We run a fleet of small camera cars and inspection drones, and we repair them in our own workshop.
We need a single-axis camera gimbal that keeps the pilot's camera steady in pitch, about 1,500 a year.

1. Camera: 19 mm square FPV type, up to 20 g, with its rear shell removed. It has four M1.4 threads on a 16 mm square in its back. The body is 19 mm long, or up to 22 mm over a 14 mm lens. A coaxial lead leaves it.
2. Motion: 120° up and down from level, at up to 1,500°/s. The camera must hold its pitch within 0.1°.
3. Vibration from the vehicle at 100 Hz and above must be at least halved at the camera.
4. Mounting: three M2 screws, two of them 60 mm apart across the vehicle and the third 38.5 mm behind, midway between them. It is used upright or hanging. We keep the camera's swing clear.
5. Size, without camera and looking level: at most 72 mm wide, 52 mm long and 25 mm high. Mass without camera: 20 g.
6. Supply: 7.4 to 26.4 V DC, at most 5.5 W. Our loom ends in a seven-way plug of 1.0 mm pitch with power, serial and PWM signals at 3.3 V.
7. It must survive a 10 N knock on the camera, up or down (50 g on its 20 g), and a hand that turns the camera against the end of its travel with 0.12 N·m.
8. Dry weather only.
9. Our bench staff must be able to replace failed electronics, and whatever isolates the vibration once it wears, with small hand tools and without soldering.
10. Price: at most 120 euros each, with the first year's tooling included.

---

## What 20 g of camera asks for

I measure x along the pitch axis, y rearward from it and z up. The camera's back sits 6.2 mm behind the axis, so a 22 mm camera has its middle 11 − 6.2 = 4.8 mm ahead. Holding it takes 0.020 × 9.81 × 4.8 = 0.94 mN·m. With the axis at the camera's back, the lever would be 11 mm and the torque 2.2 mN·m, most of what a motor this small can hold.

The lens sweeps a radius of √(15.8² + 7²) = 17.3 mm. The base's cross bar must stay outside that.

The knock is 10 N at the camera. The hand's 0.12 N·m needs a solid stop, because the controller can't resist it.

## Choices that shape the gimbal

| Question | Chosen | Alternative, and why it loses |
|---|---|---|
| Drive | brushless motor directly on the axis | A small geared servo at 0.1 s per 60° reaches 600°/s, and its gear play exceeds 0.1° |
| Support | both bearings in one arm | A bearing in each arm needs two arms aligned across a joint, and crowds the camera lead's way out |
| Rear frame | the controller board bridges the arms | A separate frame adds a piece, grams and cost |
| Wires to the camera side | slack loop through a hollow shaft | A slip ring adds cost and friction; 240° of travel doesn't need one |
| Base | channelled magnesium | Carbon-fibre plate is stiffer for its mass, but can't alone save the 3 g by which aluminium pieces would pass the limit, as the base would be only 2 g of them; the magnesium that arms and cradle need serves the base too, without a further supplier |
| Metal shapes | machined | Every 10,000 euros of casting dies adds 6.70 euros to each of the first 1,500 units |

## A motor without a case

The height limit of 25 mm allows a 20 mm drum on an axis 12.5 mm up. The wound stator (17 mm across, 2.5 mm long) sits on the arm's hub. Around it turn a 14-pole magnet ring with 0.2 mm of air gap, a steel flux ring 0.6 mm thick and a magnesium cap.

- **Torque:** the winding should give 4.2 mN·m per root watt. I rate the motor just under that, at 2.9 mN·m steady at 0.5 W and 6.8 mN·m peak at 2.7 W, against 0.94 needed.
- **Speed:** 1,500°/s is 26 rad/s. At 6.8 mN·m for 0.48 A, the back-EMF is 0.014 × 26 = 0.4 V of a 7 V rail.
- **Acceleration:** camera and rotor have less than 3 × 10⁻⁶ kg·m², so the remaining 5.9 mN·m reaches full speed within about 13 ms.

## One hub carries the overhang

Two 5 × 9 × 3 mm bearings stand 3.6 mm apart between centres, and the camera hangs 13.65 mm from the nearer one. The 10 N knock puts 10 × 17.25 / 3.6 = 48 N on that bearing, or about 56 N with the moving parts' own weight at 50 g. Its static rating is 169 N.

A wave washer preloads the bearings with 5 N. The camera's load enters the shaft through a 12 mm head, clamped between cradle and rotor cap, so the cap's short press seat doesn't carry it.

For the stop, a tooth on the hub runs in a groove of the cap and meets its end at 124°. The force is 0.12 / 0.00485 = 25 N. The torque passes through neither of the shaft's press seats and no part of the angle sensor.

## Sensing around a shaft full of wires

An inertial chip on the cradle measures what the camera does. The motor also needs its own angle. The shaft's end is taken by wires, so a Hall chip sits beside a 12 mm ring magnet, 0.4 mm from board to rim.

The bearing's steel and the motor's current together shift this reading by an estimated 2° at stall. With seven pole pairs that is 14° electrical, and cos 14° costs 3 % of the torque. Pointing rests on the inertial chip.

The sensor lead's plug is 2.8 × 1.4 mm end on, 3.1 mm across its corners, and passes the 3.4 mm bore. The lead then makes nearly one turn in a room in the cradle's cheek, and its free length shares the twist. The motor lead and the bus lead lie folded in a well in the motor arm, with slack for plugging in.

## Soft feet on a stiff plate

Three hollow silicone dampers of about 0.95 N/mm carry 38 g: √(2850 / 0.038) / 2π ≈ 43.6 Hz. At 100 Hz just under a quarter of the vibration gets through.

The knock loads the left front damper most, with 5.5 N. In the base's left rail this gives 5.5 × 15.5 / 1.46 ≈ 58 MPa of bending at the channel's end, against about 150 MPa yield.

## How the pieces are made

| Piece | Material | Process |
|---|---|---|
| Base, ring arm, motor arm, cradle | magnesium AZ31B | milled, conversion coated, painted black outside |
| Rotor cap | magnesium AZ31B | turned, groove milled, conversion coated, painted black outside |
| Hollow shaft, magnet collar | aluminium 6061-T6 | turned |
| Flux ring | mild steel S235 | turned from tube, painted |
| Mounting tabs (3) | aluminium 5052-H32 | laser cut, tumbled |
| Dampers (3) | silicone | compression moulded |
| Arm cover | PC-ABS | injection moulded |
| Liner | EPDM sheet | die cut |
| Three boards | FR4 | etched and reflowed in panels |

Only the dampers and the cover get moulds. Milling asks for pockets open to few sides and rounded inner corners. Stator, magnets, bearings, washer, pins, sockets, plugs, safety cord and screws are bought.

The five magnesium pieces hold 4.0 cm³ of metal. In aluminium they would bring the gimbal to about 23 g; magnesium saves 4.0 × (2.70 − 1.77) = 3.7 g. Seats, threads and joint faces stay free of paint. Magnesium chips burn, so the pieces go to a shop that is set up for them.

## Assembly and the repair bench

1. Bond the stator to the hub, then the flanged bearing on its floor; add washer and plain bearing.
2. Build the rotor, slide it in, press on the collar and bond the angle magnet.
3. Screw on the cradle. Pass the sensor plug through the shaft, then fit the angle board and the sensor board.
4. Plug both leads into the controller and screw it to the motor arm. Add the ring arm, cover, base, dampers and tabs, and knot the safety cord into the base.

For repairs, the controller comes off with four screws and two plugs. The cover is held by peelable adhesive and has a relief for a blade. The dampers pull out by hand.

## Check against the brief

| Need | Verdict |
|---|---|
| 1 Camera | Met: four holes on 16 mm, for M1.4 × 5 screws that are not among the gimbal's parts; lens sweep 17.3 mm, cross bar 19.1 mm from the axis. The coaxial lead leaves by a 3.2 mm groove and the ring arm's 13.4 mm bore; its drag on the motor is to be tested |
| 2 Travel, speed | Met: ±120°, 1,500°/s by calculation |
| 2 Pitch within 0.1° | To be tested |
| 3 Vibration | To be tested; just under a quarter expected at 100 Hz |
| 4 Mounting | Met for the screws: 60 and 38.5 mm; upright or hanging, the weight moves the dampers only 0.038 × 9.81 / 2.85 = 0.13 mm. Open for the base, which needs an opening in the vehicle or spacers |
| 5 Size | Met: 65 × 45.8 × 22.5 mm |
| 5 Mass | Not shown yet: about 23 g in aluminium − 3.7 g by magnesium + 0.1 g of paint = 19.4 g. That leaves only 0.6 g, so the first gimbals must be weighed before release, and metal taken out if they pass 20 g |
| 6 Supply voltage, port | Met: the converter stands 60 V and still gives the motor 6.3 V from 7.4 V; the seven-way 1.0 mm socket carries 1 A, against 5.5 / 7.4 = 0.74 A; the processor runs at 3.3 V |
| 6 Power | To be tested; motor 2.7 W and electronics 1.05 W before converter losses |
| 7 Knock | Met for the bearings (56 N of 169 N), the base (58 MPa) and the tabs (5.5 × 5 / 0.288 = 95 MPa beside the screw hole, against a yield of at least about 160 MPa); to be tested for the magnesium arms and cradle, for the controller board as frame and for the dampers, which should hold about 10 N against 5.5 N |
| 7 Hand on the stop | Met at the stop: 25 N on the 0.53 × 0.8 mm of tooth in the groove is 59 MPa, against about 150 MPa yield; to be tested for the dampers, where the rear one takes 120 / 33.5 = 3.6 N |
| 8 Dry weather | Met: shielded bearings, no seals |
| 9 Repair | Met for boards, each on two or four screws with plugged leads, and for dampers, which snap in |
| 10 Price | Not costed; machined metal, the board as frame and only two moulded pieces serve it. Magnesium costs more than aluminium, and whether it fits the price has to be worked out |

I accept these trade-offs, save where one is called open:

- Stator and bearings are bonded, so a damaged motor means a new motor arm and rotor.
- The controller board carries frame loads.
- The full knock, held steadily, would move a front damper 5.5 / 0.95 = 5.8 mm. That is more than the 4 mm between base and tab, so a downward knock stretches it far and an upward one bottoms it out. This is open: the rubber's strain and the impact must be worked out before release, and the dampers made stiffer or longer if they can't bear them. Should worn dampers let go under a flying drone, the gimbal could fall on someone, so a safety cord ties the base to the vehicle. It is knotted under the base's tail, through a deburred hole, and its loop goes under the head of the rear mounting screw. Its 20 mm let the base drop 11 mm, which leaves the dampers their stroke.
- Without power the camera swings freely.
- The lens dips 4.8 mm below the base, and the tabs sit 6 mm above the base's underside, so the vehicle needs an opening or spacers there. For the base this is open, as the brief keeps only the camera's swing clear: the buyer must be asked.
- The sensor lead has only 0.05 mm under the cover. Moulding tolerances can use that up and pinch it, so this is open until the cover's ceiling is drawn deeper there.

design.py (build123d, millimetres) builds the pieces and their assembly, and ends with product, the parts list, where each made piece names the folder of its shop programs. Its other words: bodies: what moves as one, the first standing still; joins: how the copies of a body hold; joints: a tree, each at 0 in the pose drawn; flexible: thin and springy; cables: drawn only; order: each copy with the way it comes from, and how far; show: about six seconds of the product at work; stands: false if it is held, hung or bolted down; mounted: what a wall, door or bench holds; in_place: wound, tied or threaded where it sits; yearly: how many are made in a year; spec: the ratings, loads, sizes and flows of such a product; drives: what moves each axis; tools: tool points with their payload; tolerances: datums, sizes and fits that matter, by piece. Part 1 of 2:

FILE: design.py
"""Single-axis FPV camera gimbal: a direct-drive pitch motor on a damped base plate."""

import math

from build123d import *


# x runs along the pitch axis toward the motor, y rearward from it. Arms, cover and cradle have their origin on the axis.
AXIS_Z = 12.5
PITCH_RANGE, OVERTRAVEL = 120, 4

# Screws: M1.6, and M1.2 in the thin plate under the angle board; all with a locking patch
SCREW_D, SCREW_PITCH, SMALL_D, SMALL_PITCH, HOLE_PLAY = 1.6, 0.35, 1.2, 0.25, 0.2
TAP_DRILL, SCREW_CLEAR = SCREW_D - SCREW_PITCH, SCREW_D + HOLE_PLAY
HEAD_DS, WAFER_H = {SCREW_D: 2.8, SMALL_D: 2}, 0.5  # the M1.6 wafer head is JCIS 10-70 type 2
SUNK_H, SINK_D = 0.8, 3.2  # JCIS 10-70 type 3 countersunk head, and its countersink
BASE_SCREW_L, BRIDGE_SCREW_L, CHEEK_SCREW_L, SENSOR_SCREW_L, ANGLE_SCREW_L = 4, 3.5, 3, 3, 2
FOOT_THREAD, BRIDGE_THREAD, DRILL_PAST = 2.6, 2.45, 0.55

# Spring pins that locate the arms on base and controller, and the cradle on the rotor
PIN_D, PIN_L, PIN_IN, PIN_CLEAR, PIN_CLEAR_BOARD = 1, 3, 1.7, 1.05, 1.1

# Fits: interference of a press seat, play of a bonded one, play of a pilot; lead-ins, a long and a short one
PRESS, GLUE, PILOT_PLAY, LEAD_IN, SHORT_LEAD_IN = 0.02, 0.04, 0.06, 0.3, 0.2
PRESS_BAND = (0, 0.012)  # of a shaft's press seat in an H7 bore

# Base
BASE_T, SEAT_D, SEAT_HOLE, SEAT_RECESS_D, SEAT_RECESS_H = 2, 7, 3.6, 5.5, 1
DAMPER_X, FRONT_Y, REAR_Y = 25, -5.2, 28.3
DAMPERS = [(-DAMPER_X, FRONT_Y, 180), (DAMPER_X, FRONT_Y, 0), (0, REAR_Y, 90)]
LEG_IN, LEG_OUT = (22, -5.9), (26.2, -2.9)  # where the edges of a front leg leave its seat
LEG_IN_ANGLE, LEG_OUT_ANGLE = 45, 50
LEFT_RAIL, RIGHT_RAIL = (-19.8, -15.5), (9.8, 14.6)
BAR_FRONT, BAR_REAR = 16, 20.4  # cross bar, behind the sweep of a camera up to 24 long
TAIL_ROOT, TAIL_NECK = 5, 2.2  # half widths of the rear leg
BASE_R = 1.6
CHANNEL_H, LEG_CHANNEL_W, BAR_CHANNEL_W, TAIL_CHANNEL_W = 1.2, 3.4, 2.5, 4.4
LEFT_MID, BAR_MID = sum(LEFT_RAIL) / 2, (BAR_FRONT + BAR_REAR) / 2
BASE_CHANNELS = [((-21.4, -1.5), (-18.2, 1.9), LEG_CHANNEL_W), ((21.4, -1.5), (14, 6.4), LEG_CHANNEL_W), ((LEFT_MID, 2), (LEFT_MID, 10.3), BAR_CHANNEL_W),
                 ((-14.4, BAR_MID), (8.6, BAR_MID), BAR_CHANNEL_W), ((0, 19.2), (0, 22.5), TAIL_CHANNEL_W)]

# Damper and mounting tab
# Silicone of 35 Shore A, hollow like a bellows: 0.95 N/mm each, so gimbal and camera bounce at 44 Hz
DAMPER_FLANGE_D, BEAD_D, WAIST_D, WAIST_Z = 5.4, 4.8, 3.6, 3.8
DAMPER_WALL, HOLLOW_RISE, HOLLOW_WAIST = 0.55, 0.2, 0.8  # the hollow begins to bulge so far above the base, and is straight so long at the waist
SQUEEZE = 0.1  # the rubber is moulded this much tighter than base and tab
HEAD_D, HEAD_W, HEAD_Z, HEAD_TOP, HEAD_R = 4.4, 2.6, 5.5, 7.8, 0.3
TAIL_W, TAIL_FOOT, TAIL_TIP, TAIL_TOP = 2, 3.2, 1.5, 11.8
EYE_FOOT, EYE_TIP, EYE_TOP = 1.2, 0.7, 10.2
GRIP, GRIP_R = (2.7, 1.9, 0.8), 0.5
TAB_T, TAB_Z, TAB_W, TAB_END, TAB_NECK = 0.8, 6, 4.9, 7.5, 3
TAB_HOLE, TAB_HOLE_X = 2.2, 5  # for the vehicle's M2 screws
BARB_W, BARB_LAND, BARB_TIP, BARB_NOSE = 4.1, 0.4, 2.9, 1.2

# Controller board, which is also the bridge between the arms
ARM_HALF, BOARD_Y, BOARD_T, BOARD_RIGHT, BOARD_R = 8.3, 18, 1.6, 16.2, 1.2
BRIDGE_Z, BRIDGE_PIN_Z, BRIDGE_RIGHT_X = 4.7, 6.9, 11.3
FOOT_Z = BASE_T - AXIS_Z
BLEND_R = 1.6

# Ring arm
RING_X, RING_T, RING_BORE = -19, 2.8, 13.4
RING_FACE, RING_MID = RING_X + RING_T, RING_X + RING_T / 2
RING_WALL, CHORD, TRUSS_END = 0.9, 1, 13.5
RIB_APEX, RIB_W, RIB_SUNK, TRUSS_DEPTH, TRUSS_R = 7.3, 0.9, 0.6, 1.5, 0.55
RING_FOOT_Y, MOTOR_FOOT_X, MOTOR_FOOT_Y, MOTOR_PIN_X = 11.8, 12.2, 8.2, 13.1
BASE_SCREWS = [(RING_MID, 15.8), (MOTOR_FOOT_X, 12.3), (MOTOR_FOOT_X, 16.3)]
BASE_PINS = [(RING_MID, 13), (MOTOR_PIN_X, 9.3)]
BRIDGE_SCREWS = [(x, z) for x in (RING_MID, BRIDGE_RIGHT_X) for z in (-BRIDGE_Z, BRIDGE_Z)]
BRIDGE_PINS = [(x, BRIDGE_PIN_Z) for x in (RING_MID, BRIDGE_RIGHT_X)]

# Cradle: the face of a 19 mm FPV camera, four M1.4 on a 16 square
CRADLE_X, CRADLE_W, CRADLE_FRONT, CRADLE_BACK, BACK_BEVEL, EDGE_BEVEL = -2.85, 19.4, 6.2, 12.4, 2.4, 0.4
CAMERA_PITCH, CAMERA_HOLE, CAMERA_BORE, CAMERA_GRIP = 16, 1.5, 2.5, 3
CAMERA_L = 19  # of such a camera without its rear shell
CRADLE_WALL, CORNER_BOSS_R, POCKET_R = 0.8, 1.9, 1.3
CRADLE_LEFT, CHEEK_X = CRADLE_X - CRADLE_W / 2, CRADLE_X + CRADLE_W / 2
GROOVE_W, GROOVE_Y = 3.2, 6.6  # way out for the camera's coaxial lead
SENSOR_Y, SENSOR_T, SENSOR_PLAY = 9.1, 0.8, 0.2
RELIEF_Z = (-4.7, 5.9)  # room for the parts behind the sensor board
SENSOR_SCREWS = [(-4.3, -6.1), (4.3, -6.1)]
LOOP_ROOM_D, LEAD_SLOT_W, LEAD_SLOT_Y = 9.4, 1.7, (1, 8.4)  # room for the sensor lead's slack loop, and its way to the plug
LINER_T = 1
LINER = [(-7.4, -4.2), (-3.1, -4.2), (-2.5, -5.5), (1.1, -5.5), (1.1, 6.8), (-5.5, 6.8), (-7.4, 5.1)]

# Rotor
DRUM_D, SEAM, CAP_X, CAP_RIM, DRUM_END = 20, 0.15, 8.2, 1.2, 14.2
CAP_T, CAP_WEB, CAP_SPIGOT, CAP_RECESS_D, CAP_RELIEF_D = 0.9, 1.7, 1.6, 17.4, 9.3  # the web takes the cheek's screws
CHEEK_PCD, CHEEK_ANGLE, CHEEK_PIN_ANGLE = 14.8, 60, 120
FLUX_BORE, MAGNET_BORE, MAGNET_L = 18.8, 17.4, 2.5  # the magnet is as long as the stator's stack and level with it
FLUX_X, MAGNET_X = CAP_X + CAP_RIM, CAP_X + CAP_RIM + CAP_SPIGOT

# Bearings MR95ZZ and MF95ZZ, back to back: static rating 169 N, 56 N on the nearer one at a knock of 50 g
BEARING_D, BEARING_W, FLANGE_D, FLANGE_W, INNER_RING_D = 9, 3, 10.2, 0.6, 6
BEARING_X, BEARING_GAP, BEARING_PLAY = 9.3, 0.6, 0.02  # the play is that of their bonded seats
WAVE_D, WAVE_BORE, WAVE_T, WAVE_FREE, WAVES = 8.7, 7.2, 0.12, 0.85, 3  # the washer in that gap preloads them with 5 N
COLLAR_X = BEARING_X + 2 * BEARING_W + BEARING_GAP

# Shaft and angle magnet; the cheek's screws nip the shaft's head against the cap, and its bore passes the sensor plug
SHAFT_D, SHAFT_BORE, SHAFT_MOUTH, SHAFT_HEAD_D, SHAFT_HEAD_H, SHAFT_TIP_D, HEAD_NIP = 5, 3.4, 4.4, 12, 0.6, 4.3, 0.03
BEARING_SEAT, JOURNAL_D = BEARING_D + BEARING_PLAY, SHAFT_D - BEARING_PLAY
ANGLE_MAGNET, NOSE_H = (12, 5.5, 1), 0.2  # its poles overhang the bearing's steel flange, which would short them
MAGNET_GAP = 0.4  # from its rim to the angle board
ANGLE_MAGNET_X = COLLAR_X + NOSE_H
SHAFT_END = ANGLE_MAGNET_X + ANGLE_MAGNET[2]

# End stop: a tooth on the arm's hub runs in a groove of the cap; half angles to the centres of their round ends
STOP_R, STOP_W, STOP_X, STOP_CLEAR, STOP_HALF = 4.85, 1.5, 9.1, 0.2, 15
STOP_GROOVE_HALF, STOP_FLOOR = STOP_HALF + PITCH_RANGE + OVERTRAVEL, STOP_X - STOP_CLEAR - CAP_X

# Stator, 12 slots, keyed by a flat in its bore
SLOTS, STATOR_D, STATOR_BORE, STATOR_FLAT, STATOR_X, STACK, STATOR_YOKE_D = 12, 17, 10.4, 0.15, 11, 2.5, 12.2
TOOTH_W, SHOE_T, SLOT_GAP, COIL_W, COIL_R, END_TURN = 1.6, 0.6, 0.9, 3, (6.1, 7.7), 0.7

# Motor arm
ARM_X, ARM_FACE, BLOCK_X, LUG_X = 14.5, 16.9, 11.8, 9.8
BLOCK_ARC, BLOCK_NOSE_R, LUG_Y, LUG_R = 10.9, 2, 13.9, 1
LUG_WAIST, HUB_X, HUB_COLLAR_D, HUB_LEAD_IN_HALF = 2.9, 10.1, 11.6, 136  # the hub's lead-ins end short of the stop tooth
ROOM_D, ROOM_Z, ROOM_R, FLOOR_X = 16.2, (-5.4, 7.1), 1.1, COLLAR_X - FLANGE_W  # under the cover
LEDGE = 0.3  # step from that room to the floor on which the bearing's flange sits
LAND_X, LAND_Y = 15.8, 5.3  # seat of the angle board
WELL_X, WELL_Y, WELL_Z = 12.7, 11.7, (-6.2, ROOM_Z[1])  # well for two plugs and the slack of their leads
PHASE_SLOT_W, PHASE_SLOT_Y, PHASE_SLOT_Z = 2.5, (6.3, 14.2), -0.5  # it passes the motor's plug
ANGLE_T, ANGLE_Y, ANGLE_Z, ANGLE_R = 0.8, (ANGLE_MAGNET[0] / 2 + MAGNET_GAP, 13), (-5, 6.1), 0.8  # angle board
ANGLE_SCREWS = [(9.4, -3.3), (9.4, 4.3)]

# Arm cover
COVER_H, COVER_WALL, COVER_LAND, COVER_RIM_D, COVER_FACE_D = 2.1, 1, 0.3, 19.1, 15
COVER_RIM_LOW, COVER_FACE_Z, COVER_FACE_END = -7.3, (-5.2, 7.1), 16
NOTCH_Z, NOTCH_END = 7.5, 11.6
PRY_Y, PRY_Z, PRY_H = (7.5, 11.5), (-6.5, -5.5), 0.6  # relief for a blade under the lower edge
COVER_ROOM_D, COVER_ROOM_Z, COVER_ROOM_END = 14.2, (-4.8, 6.5), 15.2
LIP_H, LIP_PLAY, LIP_END, KEY_Y = 0.6, 0.15, 2.5, (13, 15.2)

# Sockets: body length, width, height, and the place on the board
MAIN_PORT, MAIN_PORT_AT = (9, 2.9, 4.25), (-8.8, 6.1)  # JST BM07B-SRSS-TB
UPGRADE_PORT, UPGRADE_PORT_AT = (6, 2.9, 4.25), (2.8, 2.1)  # JST BM04B-SRSS-TB
PORT_NOTCH = (0.6, 1, 1.2)  # for the solder tab at each end
MOTOR_SOCKET, MOTOR_SOCKET_AT = (4.6, 2, 1.75), (14.3, -3.2)  # JST BM03B-SURS-TF
BUS_SOCKET, BUS_SOCKET_AT = (5.4, 2, 1.75), (MOTOR_SOCKET_AT[0], 3.6)  # JST BM04B-SURS-TF
SENSOR_SOCKET, SENSOR_SOCKET_AT = (5.4, 2.7, 1.75), (2.8, 3)  # JST SM04B-SURS-TF
SOCKET_WALL, PLUG_HEAD, PLUG_T = 0.35, 0.8, 1.4
SENSOR_PADS_Y, BUS_PADS_Y, PADS_Z = 10.6, 12, 0.5  # where the angle board's two leads are soldered

# Sensor lead: x of its run under the cover and of its slack loop, its bend radius, and the bead that holds its fixed end
LEAD_D, UNDER_COVER, LOOP_X, LOOP_R, BEND = 0.7, 17.6, 7.2, 4.2, 2.1
ANCHOR, ANCHOR_Y, ANCHOR_Z = 1.3, 7.1, 2.9

# Flat leads of motor and angle board: thickness, bend radius, and y of the motor lead's fold in the well
RIBBON_T, FOLD, PHASE_FOLD_Y = 0.4, 1.2, 12.5

# Safety cord: thickness, bend radius, and its hole in the floor of the base's tail channel
CORD_D, CORD_BEND, CORD_AT = 0.5, 2, (0, 22.5)

LOW = (Align.CENTER, Align.CENTER, Align.MIN)
HIGH = (Align.CENTER, Align.CENTER, Align.MAX)


def span(u, v, r=0, mode=Mode.ADD):
    """A rectangle from u[0] to u[1] and from v[0] to v[1], with corner radius r."""
    with Locations(((u[0] + u[1]) / 2, (v[0] + v[1]) / 2)):
        if r:
            RectangleRounded(u[1] - u[0], v[1] - v[0], r, mode=mode)
        else:
            Rectangle(u[1] - u[0], v[1] - v[0], mode=mode)


def corners(sketch, where):
    """The sketch's corners at which where(u, v) holds."""
    return [c for c in sketch.vertices() if where(c.X, c.Y)]


def across(x, sketch):
    """The sketch set square to the pitch axis at x."""
    return Plane.YZ.offset(x) * sketch


def facing(y, sketch):
    """The sketch set upright at y, looking ahead."""
    return Plane.XZ.offset(-y) * sketch


def turned(profile):
    """A half section of (radius, height) points, to be revolved about Z."""
    with BuildSketch(Plane.XZ) as section:
        with BuildLine():
            Polyline(*profile, close=True)
        make_face()
    return section.sketch


def blind_thread(length):
    """A tapped hole along -Z with the drilled run-out and point below it."""
    depth, point = length + DRILL_PAST, TAP_DRILL / 2 / math.tan(math.radians(59))
    profile = [(0, 0), (SCREW_D / 2, 0), (SCREW_D / 2, -length), (TAP_DRILL / 2, -length), (TAP_DRILL / 2, -depth), (0, -depth - point)]
    with BuildPart() as hole:
        revolve(turned(profile), Axis.Z)
    return hole.part


def pin_hole():
    """A drilled hole along -Z; the pin stops where its point begins."""
    point = PIN_D / 2 / math.tan(math.radians(59))
    with BuildPart() as hole:
        revolve(turned([(0, 0), (PIN_D / 2, 0), (PIN_D / 2, -PIN_IN), (0, -PIN_IN - point)]), Axis.Z)
    return hole.part


def base_outline():
    inward, outward = math.tan(math.radians(LEG_IN_ANGLE)), math.tan(math.radians(LEG_OUT_ANGLE))
    inner = lambda x: (x, LEG_IN[1] + (LEG_IN[0] - abs(x)) * inward)
    outer = lambda x: (x, LEG_OUT[1] + (LEG_OUT[0] - abs(x)) * outward)
    with BuildSketch() as plate:
        Polygon(inner(-LEG_IN[0]), inner(LEFT_RAIL[1]), (LEFT_RAIL[1], BAR_FRONT), (RIGHT_RAIL[0], BAR_FRONT), inner(RIGHT_RAIL[0]),
                inner(LEG_IN[0]), outer(LEG_OUT[0]), outer(RIGHT_RAIL[1]), (RIGHT_RAIL[1], BAR_REAR), (TAIL_ROOT, BAR_REAR),
                (TAIL_NECK, REAR_Y), (-TAIL_NECK, REAR_Y), (-TAIL_ROOT, BAR_REAR), (LEFT_RAIL[0], BAR_REAR), outer(LEFT_RAIL[0]),
                outer(-LEG_OUT[0]), align=None)
        with Locations(*[(x, y) for x, y, _ in DAMPERS]):
            Circle(SEAT_D / 2)
        on_seat = lambda u, v: any(abs(math.hypot(u - x, v - y) - SEAT_D / 2) < 0.01 and (abs(v - y) > 0.01) for x, y, _ in DAMPERS)
        fillet(corners(plate, lambda u, v: on_seat(u, v) or abs(u) < LEG_IN[0] - 1 and v <= BAR_REAR + 0.01), BASE_R)
    return plate.sketch


def base_channels():
    with BuildSketch() as channels:
        for start, end, width in BASE_CHANNELS:
            SlotCenterPoint([(a + b) / 2 for a, b in zip(start, end)], end, width)
    return channels.sketch


def make_base():
    with BuildPart() as base:
        extrude(base_outline(), BASE_T)
        extrude(base_channels(), CHANNEL_H, (0, 0, 1), mode=Mode.SUBTRACT)
        with Locations(*[Location((x, y, 0), (180, 0, 0)) for x, y, _ in DAMPERS]):
            CounterBoreHole(SEAT_HOLE / 2, SEAT_RECESS_D / 2, SEAT_RECESS_H)
        seat_edges = base.edges().filter_by(GeomType.CIRCLE).filter_by(lambda edge: abs(2 * edge.radius - SEAT_HOLE) < 0.001)
        chamfer(seat_edges.group_by(Axis.Z)[0], SHORT_LEAD_IN)
        with Locations(*[Location((x, y, 0), (180, 0, 0)) for x, y in BASE_SCREWS]):
            CounterSinkHole(SCREW_CLEAR / 2, SINK_D / 2, counter_sink_angle=90)
        with Locations(*BASE_PINS, CORD_AT):  # the safety cord's hole takes the same drill
            Hole(PIN_CLEAR / 2)
    return base.part


def damper_hollow():
    """The damper's inside, which follows its two beads."""
    bore, bulge, roof = WAIST_D / 2 - DAMPER_WALL, BEAD_D / 2 - DAMPER_WALL, TAB_Z - DAMPER_WALL
    low, waist, roof_r = BASE_T + HOLLOW_RISE, (WAIST_Z - HOLLOW_WAIST / 2, WAIST_Z + HOLLOW_WAIST / 2), (bore + bulge) / 2
    with BuildPart() as hollow:
        with BuildSketch(Plane.XZ):
            with BuildLine():
                Polyline((roof_r, roof), (0, roof), (0, 0), (bore, 0), (bore, low))
                ThreePointArc((bore, low), (bulge, (low + waist[0]) / 2), (bore, waist[0]))
                Line((bore, waist[0]), (bore, waist[1]))
                ThreePointArc((bore, waist[1]), (bulge, roof - DAMPER_WALL), (roof_r, roof))
            make_face()
        revolve(axis=Axis.Z)
    return hollow.part


def make_damper():
    hollow, bead, neck, groove = damper_hollow(), (WAIST_Z - BASE_T) / 2, SEAT_HOLE / 2 + SQUEEZE, SEAT_RECESS_H + SQUEEZE
    with BuildPart() as damper:
        with BuildSketch(Plane.XZ) as section:
            with BuildLine():
                Polyline((HEAD_D / 2, HEAD_Z), (HEAD_D / 2, HEAD_TOP), (0, HEAD_TOP), (0, 0), (DAMPER_FLANGE_D / 2, 0), (DAMPER_FLANGE_D / 2, groove),
                         (neck, groove), (neck, BASE_T), (HEAD_D / 2 - 0.1, BASE_T))
                ThreePointArc((HEAD_D / 2 - 0.1, BASE_T), (BEAD_D / 2, BASE_T + 0.8 * bead), (WAIST_D / 2, WAIST_Z))
                ThreePointArc((WAIST_D / 2, WAIST_Z), (BEAD_D / 2, WAIST_Z + 1.2 * bead), (HEAD_D / 2, HEAD_Z))
            make_face()
            fillet(corners(section, lambda u, v: u > 0 and v > TAB_Z), HEAD_R)
        revolve(axis=Axis.Z)
        with Locations(*[(side * (HEAD_W + HEAD_D) / 2, 0, TAB_Z) for side in (-1, 1)]):
            Box(HEAD_D, HEAD_D, HEAD_TOP, align=LOW, mode=Mode.SUBTRACT)
        with Locations((0, 0, TAB_Z)):
            Box(HEAD_D, TAB_NECK - 2 * SQUEEZE, TAB_T - SQUEEZE, align=LOW, mode=Mode.SUBTRACT)
        with BuildSketch(Plane.YZ):  # pull tail with its eye
            Polygon((-TAIL_FOOT / 2, HEAD_TOP), (TAIL_FOOT / 2, HEAD_TOP), (TAIL_TIP / 2, TAIL_TOP), (-TAIL_TIP / 2, TAIL_TOP), align=None)
            with BuildLine():
                Polyline((-EYE_TIP / 2, EYE_TOP), (-EYE_FOOT / 2, HEAD_TOP), (EYE_FOOT / 2, HEAD_TOP), (EYE_TIP / 2, EYE_TOP))
                ThreePointArc((EYE_TIP / 2, EYE_TOP), (0, EYE_TOP + EYE_TIP / 2), (-EYE_TIP / 2, EYE_TOP))
            make_face(mode=Mode.SUBTRACT)
        extrude(amount=TAIL_W / 2, both=True)
        with BuildSketch(Plane.XY.offset(TAIL_TOP)):
            RectangleRounded(*GRIP[:2], GRIP_R)
        extrude(amount=GRIP[2])
        fillet(damper.edges().group_by(Axis.Z)[-1], GRIP_R / 2)
        add(hollow, mode=Mode.SUBTRACT)
    return damper.part


def tab_outline():
    neck = HEAD_W / 2
    half = [(-BARB_TIP, BARB_NOSE / 2), (-neck - BARB_LAND, BARB_W / 2), (-neck, BARB_W / 2), (-neck, TAB_NECK / 2), (neck, TAB_NECK / 2), (neck, TAB_W / 2), (TAB_END, TAB_W / 2)]
    with BuildSketch() as tab:
        Polygon(*[(x, -y) for x, y in half], *half[::-1], align=None)
        fillet(corners(tab, lambda u, v: u > neck - 0.01 and abs(v) > TAB_NECK / 2 + 0.01), 0.3)
    return tab.sketch


def make_tab():
    with BuildPart() as tab:
        extrude(tab_outline(), TAB_T)
        with Locations((TAB_HOLE_X, 0, TAB_T)):
            Hole(TAB_HOLE / 2)
    return tab.part


def ring_arm_outline():
    with BuildSketch() as arm:
        Circle(ARM_HALF)
        span((0, BOARD_Y), (-ARM_HALF, ARM_HALF))
        span((RING_FOOT_Y, BOARD_Y), (FOOT_Z, 0))
        fillet(corners(arm, lambda u, v: abs(u - RING_FOOT_Y) < 0.01 and v > FOOT_Z + 0.01), BLEND_R)
    return arm.sketch


def truss_field():
    """The sunk field between ring, chords and rear post."""
    with BuildSketch() as field:
        span((0, TRUSS_END), (CHORD - ARM_HALF, ARM_HALF - CHORD))
        Circle(RING_BORE / 2 + RING_WALL, mode=Mode.SUBTRACT)
        fillet(corners(field, lambda u, v: abs(v) > 1), TRUSS_R)
    return field.sketch


def truss_pockets():
    """Three pockets that leave a V of ribs."""
    half, top = RIB_W / math.sqrt(2), ARM_HALF - CHORD
    front, rear = RIB_APEX - half, RIB_APEX + half
    with BuildSketch() as pockets:
        Polygon((0, -top), (front + top, -top), (front, 0), (front + top, top), (0, top), align=None)
        Circle(RING_BORE / 2 + RING_WALL, mode=Mode.SUBTRACT)
        Polygon((rear, 0), (TRUSS_END, rear - TRUSS_END), (TRUSS_END, TRUSS_END - rear), align=None)
        fillet(pockets.vertices(), TRUSS_R)
    return pockets.sketch


def arm_holes(side):
    """The tapped holes and pin holes of the left (-1) or right (1) arm: for the controller from behind, for the base from below."""
    rear = lambda places, hole: [Location((x, BOARD_Y, z), (-90, 0, 0)) * hole for x, z in places if x * side > 0]
    foot = lambda places, hole: [Location((x, y, FOOT_Z), (180, 0, 0)) * hole for x, y in places if x * side > 0]
    return rear(BRIDGE_SCREWS, blind_thread(BRIDGE_THREAD)) + rear(BRIDGE_PINS, pin_hole()) + foot(BASE_SCREWS, blind_thread(FOOT_THREAD)) + foot(BASE_PINS, pin_hole())


def make_ring_arm():
    holes = arm_holes(-1)
    with BuildPart() as arm:
        extrude(across(RING_X, ring_arm_outline()), RING_T)
        with Locations(Plane.YZ.offset(RING_FACE)):
            Hole(RING_BORE / 2)
        extrude(across(RING_FACE, truss_field()), -RIB_SUNK, mode=Mode.SUBTRACT)
        extrude(across(RING_FACE, truss_pockets()), -TRUSS_DEPTH, mode=Mode.SUBTRACT)
        add(holes, mode=Mode.SUBTRACT)
    return arm.part


def motor_arm_outline(foot=False):
    with BuildSketch() as arm:
        Circle(DRUM_D / 2)
        span((0, BOARD_Y), (-ARM_HALF, ARM_HALF))
        if foot:
            span((MOTOR_FOOT_Y, BOARD_Y), (FOOT_Z, 0))
        fillet(corners(arm, lambda u, v: 0 < u < BOARD_Y - 0.01 and abs(abs(v) - ARM_HALF) < 0.01), BLEND_R)
    return arm.sketch


def arm_block():
    """The arm's thick root, hollowed to clear the drum."""
    with BuildSketch() as block:
        span((0, BOARD_Y), (0, ARM_HALF))
        span((MOTOR_FOOT_Y, BOARD_Y), (FOOT_Z, 0))
        Circle(BLOCK_ARC, mode=Mode.SUBTRACT)
        fillet(corners(block, lambda u, v: u < BLOCK_ARC and v > ARM_HALF - 0.01), BLOCK_NOSE_R)
    return block.sketch


def arm_lugs():
    """Two lugs for the controller's screws; the lower one is also the foot."""
    with BuildSketch() as lugs:
        span((LUG_Y, BOARD_Y), (LUG_WAIST, ARM_HALF))
        span((BLOCK_ARC, BOARD_Y), (FOOT_Z, -LUG_WAIST))
        fillet(corners(lugs, lambda u, v: u < LUG_Y + 0.01 and v > FOOT_Z + 0.01), LUG_R)
    return lugs.sketch


def arm_room():
    """The room under the cover, open to the controller."""
    with BuildSketch() as room:
        Circle(ROOM_D / 2)
        span((0, BOARD_Y + 2 * ROOM_R), ROOM_Z)
    return room.sketch


def flange_room():
    """The deeper part of it, round the bearing's flange."""
    with BuildSketch() as room:
        Circle(ROOM_D / 2 - LEDGE)
        span((LAND_Y, ROOM_D), (-ROOM_D, ROOM_D), mode=Mode.SUBTRACT)
        fillet(corners(room, lambda u, v: u > 0), ROOM_R)
    return room.sketch


def plug_well():
    with BuildSketch() as well:
        span((WELL_Y, BOARD_Y + 2 * ROOM_R), WELL_Z, ROOM_R)
    return well.sketch


def wire_slot(ends, z, width):
    with BuildSketch() as slot:
        with Locations(((ends[0] + ends[1]) / 2, z)):
            SlotOverall(ends[1] - ends[0], width)
    return slot.sketch


def phase_slot():
    return wire_slot(PHASE_SLOT_Y, PHASE_SLOT_Z, PHASE_SLOT_W)


def lead_slot():
    return wire_slot(LEAD_SLOT_Y, SENSOR_SOCKET_AT[1], LEAD_SLOT_W)


def stator_seat(play=0):
    """The stator's bore with its flat at the front, or with play the hub."""
    radius = (STATOR_BORE - play) / 2
    with BuildSketch() as seat:
        Circle(radius)
        span((-STATOR_BORE, STATOR_FLAT - radius), (-radius, radius), mode=Mode.SUBTRACT)
    return seat.sketch


def stop_arc(half):
    """The stop's tooth, or the groove for it: an arc of so many degrees to each side of the rear."""
    with BuildSketch() as arc:
        SlotArc(Edge.make_circle(STOP_R, start_angle=-half, end_angle=half), STOP_W)
    return arc.sketch


def stop_tooth():
    """What stands of that arc on the hub's end."""
    arc = stop_arc(STOP_HALF)
    with BuildSketch() as tooth:
        add(arc)
        Circle((STATOR_BORE - GLUE) / 2, mode=Mode.INTERSECT)
    return tooth.sketch


def hub_lead_ins():
    """Chamfers for bearing and stator, as cutters along Z from the hub's end."""
    with BuildPart() as cutters:
        for radius, into_wall in ((BEARING_SEAT / 2, 1), ((STATOR_BORE - GLUE) / 2, -1)):
            past = radius - into_wall * SHORT_LEAD_IN
            section = turned([(radius + into_wall * SHORT_LEAD_IN, 0), (past, 2 * SHORT_LEAD_IN), (past, 0)])
            revolve(section.rotate(Axis.Z, 180 - HUB_LEAD_IN_HALF), Axis.Z, 2 * HUB_LEAD_IN_HALF)
    return cutters.part


def make_motor_arm():
    holes, lead_ins, stator_end = arm_holes(1), hub_lead_ins(), STATOR_X + STACK
    with BuildPart() as arm:
        extrude(across(ARM_X, motor_arm_outline()), ARM_FACE - ARM_X)
        extrude(across(BLOCK_X, arm_block()), ARM_X - BLOCK_X)
        extrude(across(LUG_X, arm_lugs()), BLOCK_X - LUG_X)
        extrude(across(HUB_X, stator_seat(GLUE)), stator_end - HUB_X)  # hub for stator and bearings
        with Locations(Plane.YZ.offset(ARM_X)):
            Cylinder(HUB_COLLAR_D / 2, ARM_X - stator_end, align=HIGH)
        extrude(across(STOP_X, stop_tooth()), HUB_X - STOP_X)
        extrude(across(LAND_X, arm_room()), ARM_FACE - LAND_X, mode=Mode.SUBTRACT)
        extrude(across(FLOOR_X, flange_room()), ARM_FACE - FLOOR_X, mode=Mode.SUBTRACT)
        extrude(across(WELL_X, plug_well()), ARM_FACE - WELL_X, mode=Mode.SUBTRACT)
        extrude(across(ARM_X, phase_slot()), ARM_FACE - ARM_X, mode=Mode.SUBTRACT)
        with Locations(Plane.YZ.offset(FLOOR_X)):
            CounterSinkHole(BEARING_SEAT / 2, BEARING_SEAT / 2 + LEAD_IN, counter_sink_angle=90)
        with Locations(Plane.YZ.offset(HUB_X)):
            add(lead_ins, mode=Mode.SUBTRACT)
        with Locations(Plane.YZ.offset(LAND_X)):
            with Locations(*ANGLE_SCREWS):
                Hole(SMALL_D / 2, LAND_X - ARM_X)
        add(holes, mode=Mode.SUBTRACT)
    return arm.part


def make_cover():
    """Origin on the axis, on the arm's outer face."""
    ceiling, lip_r = COVER_H - COVER_WALL, ROOM_D / 2 - LIP_PLAY
    with BuildPart() as cover:
        with BuildSketch(Plane.YZ, Plane.YZ.offset(COVER_LAND)):
            span((0, BOARD_Y), (COVER_RIM_LOW, ARM_HALF), BOARD_R)
        with BuildSketch(Plane.YZ.offset(COVER_H)):
            span((0, COVER_FACE_END), COVER_FACE_Z, BOARD_R)
        loft(ruled=True)
        with BuildSketch(Plane.YZ):  # notch in the top edge
            span((-1, NOTCH_END), (NOTCH_Z, DRUM_D))
            span(PRY_Y, (-DRUM_D, PRY_Z[0]))  # and one for the blade in the lower edge
        extrude(amount=COVER_H, mode=Mode.SUBTRACT)
        with Locations(Plane.YZ):
            Cylinder(COVER_RIM_D / 2, COVER_LAND, align=LOW)
        with Locations(Plane.YZ.offset(COVER_LAND)):
            Cone(COVER_RIM_D / 2, COVER_FACE_D / 2, COVER_H - COVER_LAND, align=LOW)
        with BuildSketch(Plane.YZ):  # relief in which the blade lifts it
            span(PRY_Y, PRY_Z)
        extrude(amount=PRY_H, mode=Mode.SUBTRACT)
        with BuildSketch(Plane.YZ):  # lip that centres it
            Circle(lip_r)
            span((LIP_END, ROOM_D), (-ROOM_D, ROOM_D), mode=Mode.SUBTRACT)
        extrude(amount=-LIP_H)
        with BuildSketch(Plane.YZ.offset(ceiling)):
            Circle(COVER_ROOM_D / 2)
            span((0, COVER_ROOM_END), COVER_ROOM_Z, COVER_WALL / 2)
        extrude(amount=-ceiling - LIP_H, mode=Mode.SUBTRACT)
        with BuildSketch(Plane.YZ.offset(ceiling)):  # keys that clock it
            span(KEY_Y, (WELL_Z[1] - LIP_PLAY - COVER_WALL, WELL_Z[1] - LIP_PLAY))
        extrude(amount=-ceiling - LIP_H)
        with BuildSketch(Plane.YZ):
            span(KEY_Y, (WELL_Z[0] + LIP_PLAY, WELL_Z[0] + LIP_PLAY + COVER_WALL))
        extrude(amount=-LIP_H)
    return cover.part


def cradle_side():
    """The cradle's box from the side; the bevels keep its sweep clear of the controller."""
    top, knee = CRADLE_W / 2, CRADLE_BACK - BACK_BEVEL
    with BuildSketch() as side:
        Polygon((CRADLE_FRONT, -top), (knee, -top), (CRADLE_BACK, BACK_BEVEL - top), (CRADLE_BACK, top - BACK_BEVEL), (knee, top), (CRADLE_FRONT, top), align=None)
    return side.sketch


def cheek_outline():
    side, top = cradle_side(), CRADLE_W / 2
    with BuildSketch() as cheek:
        Circle(DRUM_D / 2)
        span((-DRUM_D, DRUM_D), (-top, top), mode=Mode.INTERSECT)
        span((0, CRADLE_FRONT), (-top, top))
        add(side)
    return cheek.sketch


def cradle_pocket(play=0):
    """The pocket, or with play the board that lies in it, about the cradle's middle."""
    half = CRADLE_W / 2 - CRADLE_WALL - play
    with BuildSketch() as pocket:
        Rectangle(2 * half, 2 * half)
        with GridLocations(CAMERA_PITCH, CAMERA_PITCH, 2, 2):
            Circle(CORNER_BOSS_R + play, mode=Mode.SUBTRACT)
        fillet(pocket.vertices(), POCKET_R - play)
    return pocket.sketch


def cradle_relief():
    half = CRADLE_W / 2 - CRADLE_WALL
    with BuildSketch() as relief:
        span((-half, half), RELIEF_Z, POCKET_R)
    return relief.sketch


def lead_groove():
    with BuildSketch() as groove:
        with Locations((GROOVE_Y - GROOVE_W / 2, 0)):
            SlotCenterToCenter(GROOVE_W, GROOVE_W)
    return groove.sketch


def make_cradle():
    middle, top = Pos(CRADLE_X, 0, 0), CRADLE_W / 2
    with BuildPart() as cradle:
        extrude(across(CRADLE_LEFT, cradle_side()), CRADLE_W)
        extrude(across(CHEEK_X, cheek_outline()), CAP_X - CHEEK_X)
        with Locations(*[Location((CRADLE_LEFT, CRADLE_BACK - BACK_BEVEL, z), (0, 45, 0)) for z in (-top, top)]):
            Box(EDGE_BEVEL * math.sqrt(2), CRADLE_W, EDGE_BEVEL * math.sqrt(2), mode=Mode.SUBTRACT)
        extrude(middle * facing(SENSOR_Y, cradle_pocket()), SENSOR_Y - CRADLE_FRONT, mode=Mode.SUBTRACT)
        camera_face = cradle.faces().filter_by(Plane.XZ).filter_by_position(Axis.Y, CRADLE_FRONT - 0.01, CRADLE_FRONT + 0.01)[0]
        chamfer(camera_face.inner_wires()[0].edges(), SEAM)
        extrude(middle * facing(CRADLE_BACK - CRADLE_WALL, cradle_relief()), CRADLE_BACK - CRADLE_WALL - SENSOR_Y, mode=Mode.SUBTRACT)
        extrude(across(CRADLE_LEFT, lead_groove()), CRADLE_WALL, mode=Mode.SUBTRACT)
        extrude(across(CAP_X, lead_slot()), CHEEK_X - CRADLE_WALL - SEAM - CAP_X, mode=Mode.SUBTRACT)
        with Locations(Location((CRADLE_X, CRADLE_BACK, 0), (-90, 0, 0))):
            with GridLocations(CAMERA_PITCH, CAMERA_PITCH, 2, 2):
                CounterBoreHole(CAMERA_HOLE / 2, CAMERA_BORE / 2, CRADLE_BACK - CRADLE_FRONT - CAMERA_GRIP, CRADLE_BACK - CRADLE_FRONT)
        with Locations(*[Location((CRADLE_X + u, SENSOR_Y, v), (90, 0, 0)) for u, v in SENSOR_SCREWS]):
            Hole(SCREW_D / 2, CRADLE_BACK - SENSOR_Y)
        with Locations(Plane.YZ.offset(CAP_X)):
            CounterBoreHole(LOOP_ROOM_D / 2, SHAFT_HEAD_D / 2, SHAFT_HEAD_H - HEAD_NIP, CAP_X - CHEEK_X)
            with PolarLocations(CHEEK_PCD / 2, 1, CHEEK_PIN_ANGLE):
                Hole(PIN_CLEAR / 2, CAP_X - CHEEK_X)
        with Locations(Plane((CHEEK_X, 0, 0), x_dir=(0, 1, 0), z_dir=(-1, 0, 0))):
            with PolarLocations(CHEEK_PCD / 2, 3, CHEEK_ANGLE):
                CounterSinkHole(SCREW_CLEAR / 2, SINK_D / 2, CAP_X - CHEEK_X, 90)
    return cradle.part


def cap_section():
    bore, rim, spigot, top = INNER_RING_D / 2, DRUM_D / 2, (FLUX_BORE - GLUE) / 2, CAP_RIM + CAP_SPIGOT
    return [(bore + SHORT_LEAD_IN, 0), (rim - SEAM, 0), (rim, SEAM), (rim, CAP_RIM - SEAM), (rim - SEAM, CAP_RIM), (spigot, CAP_RIM), (spigot, top - LEAD_IN),
            (spigot - LEAD_IN / 2, top), (CAP_RECESS_D / 2, top), (CAP_RECESS_D / 2, CAP_WEB), (CAP_RELIEF_D / 2, CAP_WEB),
            (CAP_RELIEF_D / 2, CAP_T), (bore, CAP_T), (bore, SHORT_LEAD_IN)]


def make_rotor_cap():
    with BuildPart() as cap:
        revolve(turned(cap_section()), Axis.Z)
        extrude(Plane.XY.offset(STOP_FLOOR) * stop_arc(STOP_GROOVE_HALF), CAP_WEB, (0, 0, 1), mode=Mode.SUBTRACT)
        with PolarLocations(CHEEK_PCD / 2, 3, CHEEK_ANGLE):
            Hole(SCREW_D / 2)
        with PolarLocations(CHEEK_PCD / 2, 1, CHEEK_PIN_ANGLE):
            Hole(PIN_D / 2)
    return cap.part


def make_flux_ring():
    with BuildPart() as ring:
        Cylinder(DRUM_D / 2, DRUM_END - FLUX_X, align=LOW)
        Hole(FLUX_BORE / 2)
        chamfer(ring.edges().filter_by(GeomType.CIRCLE), SEAM)
    return ring.part


def shaft_section():
    """Origin under the head: press seat for the cap, which is also the bearing's shoulder, journal, and press seat for the collar."""
    head, seat, journal, tip = (size / 2 for size in (SHAFT_HEAD_D - PILOT_PLAY, INNER_RING_D + PRESS, JOURNAL_D, SHAFT_TIP_D + PRESS))
    shoulder, step, end = (x - CAP_X for x in (BEARING_X, COLLAR_X, SHAFT_END))
    bore, mouth, back, taper = SHAFT_BORE / 2, SHAFT_MOUTH / 2, -SHAFT_HEAD_H, LEAD_IN / 4
    return [(bore, back + mouth - bore), (mouth, back), (head - LEAD_IN, back), (head, back + LEAD_IN), (head, 0), (seat, 0), (seat, CAP_T), (seat - taper, shoulder),
            (journal, shoulder), (journal, step - LEAD_IN), (journal - taper, step), (tip, step), (tip, end - LEAD_IN), (tip - taper, end), (bore + SEAM, end), (bore, end - SEAM)]


def make_shaft():
    with BuildPart() as shaft:
        revolve(turned(shaft_section()), Axis.Z)
    return shaft.part


def collar_section():
    """Origin on the nose, which stops on the shaft's step; it carries only the angle magnet."""
    bore, nose, seat, end = SHAFT_TIP_D / 2, INNER_RING_D / 2, (ANGLE_MAGNET[1] - GLUE) / 2, SHAFT_END - COLLAR_X
    return [(bore + 0.1, 0), (nose, 0), (nose, NOSE_H), (seat, NOSE_H), (seat, end - LEAD_IN), (seat - LEAD_IN / 2, end), (bore, end), (bore, 0.1)]


def make_magnet_collar():
    with BuildPart() as collar:
        revolve(turned(collar_section()), Axis.Z)
    return collar.part


def controller_outline():
    with BuildSketch() as board:
        span((RING_X, BOARD_RIGHT), (-ARM_HALF, ARM_HALF))
        fillet(corners(board, lambda u, v: u > 0), BOARD_R)
        fillet(corners(board, lambda u, v: u < 0), BOARD_R / 2)
    return board.sketch


def angle_board_outline():
    with BuildSketch() as board:
        span(ANGLE_Y, ANGLE_Z, ANGLE_R)
    return board.sketch


def bare_board(outline, thickness, screws, size=SCREW_D, pins=()):
    with BuildPart() as board:
        extrude(outline, thickness)
        with Locations(*screws):
            Hole((size + HOLE_PLAY) / 2)
        for pin in pins:
            with Locations(pin):
                Hole(PIN_CLEAR_BOARD / 2)
    return board.part


def make_controller_board():
    return bare_board(controller_outline(), BOARD_T, BRIDGE_SCREWS, pins=BRIDGE_PINS)


def make_sensor_board():
    return bare_board(cradle_pocket(SENSOR_PLAY), SENSOR_T, SENSOR_SCREWS)


def make_angle_board():
    return bare_board(angle_board_outline(), ANGLE_T, ANGLE_SCREWS, SMALL_D)


def make_liner():
    with BuildPart() as liner:
        with BuildSketch() as pad:
            Polygon(*LINER, align=None)
            fillet(pad.vertices(), LINER_T / 2)
        extrude(amount=LINER_T)
    return liner.part


# Bought parts

def ring(outside, bore, length):
    with BuildPart() as part:
        Cylinder(outside / 2, length, align=LOW)
        Hole(bore / 2)
    return part.part


def make_outer_ring(flanged=False):
    with BuildPart() as outer:
        Cylinder(BEARING_D / 2, BEARING_W, align=LOW)
        if flanged:
            Cylinder(FLANGE_D / 2, FLANGE_W, align=LOW)
        Hole(INNER_RING_D / 2 + 0.05)
    return outer.part


def make_wave_washer():
    """At its free height, about its middle plane."""
    rise, steps = (WAVE_FREE - WAVE_T) / 2, 12
    with BuildPart() as washer:
        for wave in range(WAVES):
            for k in range(steps + 1):
                middle = rise * math.cos(2 * math.pi * k / steps)
                with BuildSketch(Plane.XZ.rotated((0, 0, (wave + k / steps) * 360 / WAVES))):
                    span((WAVE_BORE / 2, WAVE_D / 2), (middle - WAVE_T / 2, middle + WAVE_T / 2))
            loft()
    return washer.part


def make_pin():
    with BuildPart() as pin:
        Cylinder((PIN_D + PRESS) / 2, PIN_L, align=LOW)
        chamfer(pin.edges().filter_by(GeomType.CIRCLE), LEAD_IN, LEAD_IN / 3, reference=pin.faces().filter_by(GeomType.CYLINDER)[0])
        Hole(0.3 * PIN_D)
        Box(PIN_D, 0.1, PIN_L, align=(Align.MIN, Align.CENTER, Align.MIN), mode=Mode.SUBTRACT)
    return pin.part


def make_stator_core():
    bore = stator_seat()
    with BuildPart() as core:
        with BuildSketch():
            Circle(STATOR_D / 2)
            Circle(STATOR_D / 2 - SHOE_T, mode=Mode.SUBTRACT)
            with PolarLocations(STATOR_D / 2, SLOTS, 180 / SLOTS):
                Rectangle(4 * SHOE_T, SLOT_GAP, mode=Mode.SUBTRACT)
            with PolarLocations((STATOR_D - SHOE_T) / 4, SLOTS):
                Rectangle((STATOR_D - SHOE_T) / 2, TOOTH_W)
            Circle(STATOR_YOKE_D / 2)
            add(bore, mode=Mode.SUBTRACT)
        extrude(amount=STACK)
    return core.part


def make_winding():
    links = ring(2 * COIL_R[0] + 1.4, 2 * COIL_R[0] + 0.4, END_TURN / 2)
    with BuildPart() as winding:
        with BuildSketch(*[Plane.YZ.rotated((0, 0, k * 360 / SLOTS)).offset(COIL_R[0]) for k in range(SLOTS)]):
            span((-COIL_W / 2, COIL_W / 2), (-END_TURN, STACK + END_TURN), END_TURN)
            span((-TOOTH_W / 2, TOOTH_W / 2), (0, STACK), mode=Mode.SUBTRACT)
        extrude(amount=COIL_R[1] - COIL_R[0])
        with Locations((0, 0, STACK + END_TURN / 4)):
            add(links)
    return winding.part


def make_screw(length, sunk=False, size=SCREW_D):
    """Cross-recessed. The origin lies under a wafer head, or on top of a countersunk one."""
    r, rim, top = size / 2, HEAD_DS[size] / 2, 0 if sunk else WAFER_H
    head = [(r, -SUNK_H), (rim, rim - r - SUNK_H), (rim, 0)] if sunk else [(r, 0), (rim, 0), (rim, top - 0.15), (rim - 0.15, top)]
    with BuildPart() as screw:
        revolve(turned([(0, -length), (r - 0.15, -length), (r, 0.15 - length), *head, (0, top)]), Axis.Z)
        with Locations((0, 0, top)):
            for turn in (0, 90):
                Box(size, 0.35, 0.4, rotation=(0, 0, turn), align=HIGH, mode=Mode.SUBTRACT)
    return screw.part


def make_socket(size, ways=0):
    """A top-entry wire socket standing on z = 0; a port has its row of pins and the notches of its solder tabs."""
    length, width, height = size
    with BuildPart() as socket:
        Box(length, width, height, align=LOW)
        with Locations((0, 0, 2 * SOCKET_WALL)):
            Box(length - 4 * SOCKET_WALL, width - 2 * SOCKET_WALL, height, align=LOW, mode=Mode.SUBTRACT)
        if ways:
            with Locations((0, 0, 2 * SOCKET_WALL)):
                with GridLocations(1, 0, ways, 1):
                    Box(0.2, 0.6, height / 2, align=LOW)
            with Locations((0, (PORT_NOTCH[1] - width) / 2, 0)):
                with GridLocations(length - PORT_NOTCH[0], 0, 2, 1):
                    Box(*PORT_NOTCH, align=LOW, mode=Mode.SUBTRACT)
    return socket.part


def make_sensor_socket():
    """A side-entry socket whose mouth looks along +X."""
    length, width, height = SENSOR_SOCKET
    with BuildPart() as socket:
        with BuildSketch():
            Rectangle(width, length)
            with Locations((-width / 2, -length / 2), (-width / 2, length / 2)):
                Rectangle(2 * SOCKET_WALL, 3 * SOCKET_WALL, mode=Mode.SUBTRACT)
        extrude(amount=height)
        with Locations((2 * SOCKET_WALL, 0, SOCKET_WALL)):
            Box(width, length - 4 * SOCKET_WALL, height - 2 * SOCKET_WALL, align=LOW, mode=Mode.SUBTRACT)
    return socket.part


def make_plug(socket):
    """A plug as it sits in a top-entry socket."""
    length, width, height = socket
    with BuildPart() as plug:
        with Locations((0, 0, height)):
            Box(length - 4 * SOCKET_WALL + PRESS, width - 2 * SOCKET_WALL + PRESS, height - 2 * SOCKET_WALL, align=HIGH)
            Box(length - 2 * SOCKET_WALL, PLUG_T, PLUG_HEAD, align=LOW)
    return plug.part


def make_sensor_plug():
    """The sensor lead's plug, as it sits in the side-entry socket."""
    length, width, height = SENSOR_SOCKET
    with BuildPart() as plug:
        with Locations(Plane.YZ.offset(width / 2) * Pos(0, height / 2)):
            Box(length - 4 * SOCKET_WALL + PRESS, height - 2 * SOCKET_WALL + PRESS, width - 2 * SOCKET_WALL, align=HIGH)
            Box(length - 2 * SOCKET_WALL, PLUG_T, PLUG_HEAD, align=LOW)
    return plug.part


def make_lead_anchor():
    """A bead on the angle board that holds the lead clear of the turning magnet."""
    with BuildPart() as bead:
        Box(ANCHOR, ANCHOR, ANCHOR, align=LOW)
        with Locations(Location((0, 0, UNDER_COVER - LAND_X - ANGLE_T), (0, 90, 0))):
            Hole(LEAD_D / 2)
    return bead.part


AXIS = Location((0, 0, AXIS_Z))
CONTROLLER = Location((0, BOARD_Y + BOARD_T, AXIS_Z), (90, 0, 0))
SENSOR = Location((CRADLE_X, SENSOR_Y, AXIS_Z), (90, 0, 0))
ON_MOTOR_SOCKET, ON_BUS_SOCKET = (CONTROLLER * Location((*at, BOARD_T), (0, 0, 90)) for at in (MOTOR_SOCKET_AT, BUS_SOCKET_AT))
ON_SENSOR_SOCKET = SENSOR * Pos(*SENSOR_SOCKET_AT, SENSOR_T)
FLIP = Rotation(180, 0, 0)


def on_axis(x):
    """A piece's Z along the pitch axis from x, its X rearward."""
    return AXIS * Plane.YZ.offset(x).location

if __name__ == "__main__":
    damper, tab, pin = make_damper(), make_tab(), make_pin()
    base_screw, cheek_screw = make_screw(BASE_SCREW_L, sunk=True), make_screw(CHEEK_SCREW_L, sunk=True)
    bridge_screw, sensor_screw, angle_screw = make_screw(BRIDGE_SCREW_L), make_screw(SENSOR_SCREW_L), make_screw(ANGLE_SCREW_L, size=SMALL_D)
    seats = [Location((x, y, 0), (0, 0, turn)) for x, y, turn in DAMPERS]
    pins = [*[Pos(x, y, BASE_T + PIN_IN) * FLIP for x, y in BASE_PINS], *[CONTROLLER * Pos(x, z, BOARD_T + PIN_IN) * FLIP for x, z in BRIDGE_PINS],
            on_axis(CAP_X + PIN_IN) * PolarLocations(CHEEK_PCD / 2, 1, CHEEK_PIN_ANGLE).locations[0] * FLIP]
    assembly = Compound(children=[
        Location() * make_base(),  # Base-1
        *[seat * damper for seat in seats],  # Damper
        *[seat * Pos(0, 0, TAB_Z) * tab for seat in seats],  # Mounting tab
        *[Pos(x, y, 0) * FLIP * base_screw for x, y in BASE_SCREWS],  # Base screw
        AXIS * make_ring_arm(),  # Ring arm-1
        AXIS * make_motor_arm(),  # Motor arm-1
        *[place * pin for place in pins],  # Spring pin
        AXIS * Pos(ARM_FACE, 0, 0) * make_cover(),  # Arm cover-1
        CONTROLLER * make_controller_board(),  # Controller board-1
        *[CONTROLLER * Pos(x, z, 0) * FLIP * bridge_screw for x, z in BRIDGE_SCREWS],  # Controller screw
        CONTROLLER * Pos(*MAIN_PORT_AT, 0) * FLIP * make_socket(MAIN_PORT, 7),  # Main port-1
        CONTROLLER * Location((*UPGRADE_PORT_AT, 0), (0, 0, 90)) * FLIP * make_socket(UPGRADE_PORT, 4),  # Upgrade port-1
        ON_MOTOR_SOCKET * make_socket(MOTOR_SOCKET),  # Motor socket-1
        ON_MOTOR_SOCKET * make_plug(MOTOR_SOCKET),  # Motor plug-1
        ON_BUS_SOCKET * make_socket(BUS_SOCKET),  # Bus socket-1
        ON_BUS_SOCKET * make_plug(BUS_SOCKET),  # Bus plug-1
        on_axis(STATOR_X) * make_stator_core(),  # Stator core-1
        on_axis(STATOR_X) * make_winding(),  # Stator winding-1
        on_axis(BEARING_X) * make_outer_ring(),  # Bearing outer ring-1
        on_axis(BEARING_X) * ring(INNER_RING_D, SHAFT_D, BEARING_W),  # Bearing inner ring-1
        on_axis(BEARING_X + BEARING_W + BEARING_GAP / 2) * make_wave_washer(),  # Wave washer-1
        on_axis(COLLAR_X) * FLIP * make_outer_ring(flanged=True),  # Flanged bearing outer ring-1
        on_axis(COLLAR_X) * FLIP * ring(INNER_RING_D, SHAFT_D, BEARING_W),  # Flanged bearing inner ring-1
        on_axis(CAP_X) * make_shaft(),  # Hollow shaft-1
        on_axis(CAP_X) * make_rotor_cap(),  # Rotor cap-1
        on_axis(FLUX_X) * make_flux_ring(),  # Flux ring-1
        on_axis(MAGNET_X) * ring(FLUX_BORE - GLUE, MAGNET_BORE, MAGNET_L),  # Rotor magnet-1
        on_axis(COLLAR_X) * make_magnet_collar(),  # Magnet collar-1
        on_axis(ANGLE_MAGNET_X) * ring(*ANGLE_MAGNET),  # Angle magnet-1
        on_axis(LAND_X) * make_angle_board(),  # Angle board-1
        *[on_axis(LAND_X + ANGLE_T) * Pos(y, z, 0) * angle_screw for y, z in ANGLE_SCREWS],  # Angle board screw
        AXIS * make_cradle(),  # Cradle-1
        *[on_axis(CHEEK_X) * place * FLIP * cheek_screw for place in PolarLocations(CHEEK_PCD / 2, 3, CHEEK_ANGLE)],  # Cheek screw
        SENSOR * make_sensor_board(),  # Sensor board-1
        ON_SENSOR_SOCKET * make_sensor_socket(),  # Sensor socket-1
        ON_SENSOR_SOCKET * make_sensor_plug(),  # Sensor plug-1
        SENSOR * Pos(0, 0, SENSOR_T) * make_liner(),  # Liner-1
        *[SENSOR * Pos(u, v, SENSOR_T) * sensor_screw for u, v in SENSOR_SCREWS],  # Sensor board screw
        on_axis(LAND_X + ANGLE_T) * Pos(ANCHOR_Y, ANCHOR_Z, 0) * make_lead_anchor(),  # Lead anchor-1
    ])


def copies(name, count):
    return [f"{name}-{k + 1}" for k in range(count)]


def screw(length, sunk=False, size=SCREW_D, pitch=SCREW_PITCH):
    name = f"M{size}x{length} {'countersunk' if sunk else 'wafer-head'} precision screw, head {HEAD_DS[size]}, cross recess, locking patch"
    return {"bought": name, "material": "steel", "finish": "blackened steel", "grams": round(0.005 * size ** 2 * (length + 1.5), 2),
            "threads": [{"male": True, "d": size, "pitch": pitch, "from": [0, 0, -SUNK_H if sunk else 0], "to": [0, 0, -length]}]}


def way(body, *points):
    """Points of a cable, each (x, y, z from the axis, direction)."""
    return [[body, [x, y, AXIS_Z + z], list(heading)] for x, y, z, heading in points]


BLACK_ALLOY = {"material": "magnesium AZ31B", "finish": "#303032 paint"}
STATOR = "frameless gimbal motor stator 17 x 10.4 x 2.5, 12 slots, wound three-phase, 7 V 16 ohm 3 W, with its lead"
BEARING, FLANGED_BEARING = "ball bearing MR95ZZ 5 x 9 x 3", "ball bearing MF95ZZ 5 x 9 x 3, flanged"
CAMERA_CENTRE = [CRADLE_X, CRADLE_FRONT - CAMERA_L / 2, AXIS_Z]
AHEAD, REARWARD, INWARD, OUTWARD, UP, DOWN = (0, -1, 0), (0, 1, 0), (-1, 0, 0), (1, 0, 0), (0, 0, 1), (0, 0, -1)
PLUG_Y = BOARD_Y - MOTOR_SOCKET[2] - PLUG_HEAD


def jst(name, grams):
    return {"bought": f"JST {name}", "material": "PA6", "finish": "#ece8d8 plastic", "grams": grams}


def phase_lead():
    """From its plug, folded once in the well, and through the slot to the winding."""
    (plug_x, plug_z), low_x, fold_z = MOTOR_SOCKET_AT, WELL_X + RIBBON_T, WELL_Z[1] - 2 * FOLD
    high_x, slot_x = low_x + 2 * FOLD, (ARM_X + LAND_X) / 2
    return way("frame", (plug_x, PLUG_Y, plug_z, AHEAD), (low_x, PHASE_FOLD_Y, plug_z + 2 * FOLD, UP), (low_x, PHASE_FOLD_Y, fold_z, UP),
               (low_x + FOLD, PHASE_FOLD_Y, fold_z + FOLD, OUTWARD), (high_x, PHASE_FOLD_Y, fold_z, DOWN), (high_x, PHASE_FOLD_Y, PHASE_SLOT_Z + FOLD, DOWN),
               (high_x, PHASE_FOLD_Y - FOLD, PHASE_SLOT_Z, AHEAD), (slot_x, COIL_R[1] + FOLD, PHASE_SLOT_Z, (-0.3, -0.95, 0)),
               (STATOR_X + STACK + END_TURN, COIL_R[1] - 0.7, PHASE_SLOT_Z, (-0.6, -0.8, 0)))


def bus_lead():
    """From its plug, folded once in the well, to its pads on the angle board."""
    (plug_x, plug_z), fold_y, fold_z, on_pads = BUS_SOCKET_AT, PLUG_Y - FOLD, MOTOR_SOCKET_AT[1], LAND_X + ANGLE_T + RIBBON_T / 2
    slant = Vector(on_pads - UNDER_COVER, BUS_PADS_Y - fold_y).normalized()
    return way("frame", (plug_x, PLUG_Y, plug_z, AHEAD), (plug_x, fold_y, plug_z - FOLD, DOWN), (UNDER_COVER - 2 * FOLD, fold_y, fold_z, DOWN),
               (UNDER_COVER - FOLD, fold_y, fold_z - FOLD, OUTWARD), (UNDER_COVER, fold_y, fold_z, UP), (UNDER_COVER, fold_y, PADS_Z - FOLD, UP),
               (UNDER_COVER + FOLD * slant.X, fold_y + FOLD * slant.Y, PADS_Z, slant), (on_pads, BUS_PADS_Y, PADS_Z, slant))


def sensor_lead():
    """From its pads through bead and shaft, nearly once round the room in the cheek, and through the slot to its plug."""
    plug_x, plug_y, plug_z = CRADLE_X + SENSOR_SOCKET_AT[0] + SENSOR_SOCKET[1] / 2 + PLUG_HEAD, SENSOR_Y - SENSOR_T - SENSOR_SOCKET[2] / 2, SENSOR_SOCKET_AT[1]
    curl = (LOOP_R - BEND) / math.sqrt(2)  # centre of the bend that leads from the bore into the loop
    aside = BEND - curl
    return [*way("frame", (LAND_X + ANGLE_T + LEAD_D / 2, SENSOR_PADS_Y, PADS_Z + LEAD_D, (0.4, -0.6, 0.7)), (UNDER_COVER, ANCHOR_Y + ANCHOR / 2, ANCHOR_Z, AHEAD),
                 (UNDER_COVER, ANCHOR_Y - ANCHOR / 2, ANCHOR_Z, AHEAD), (UNDER_COVER, 0.8 * BEND, 0.6 * BEND, (0, -0.8, -0.6)), (UNDER_COVER - BEND, 0, 0, INWARD)),
            *way("cradle", (LOOP_X + BEND, -aside, aside, INWARD), (LOOP_X, curl, aside, REARWARD), (LOOP_X, curl + BEND, -curl, DOWN), (LOOP_X, 0, -LOOP_R, AHEAD),
                 (LOOP_X, -LOOP_R, 0, UP), (LOOP_X, 0, LOOP_R - LEAD_D / 2, REARWARD), (LOOP_X, plug_y - BEND, plug_z, REARWARD),
                 (LOOP_X - BEND, plug_y, plug_z, INWARD), (plug_x, plug_y, plug_z, INWARD))]
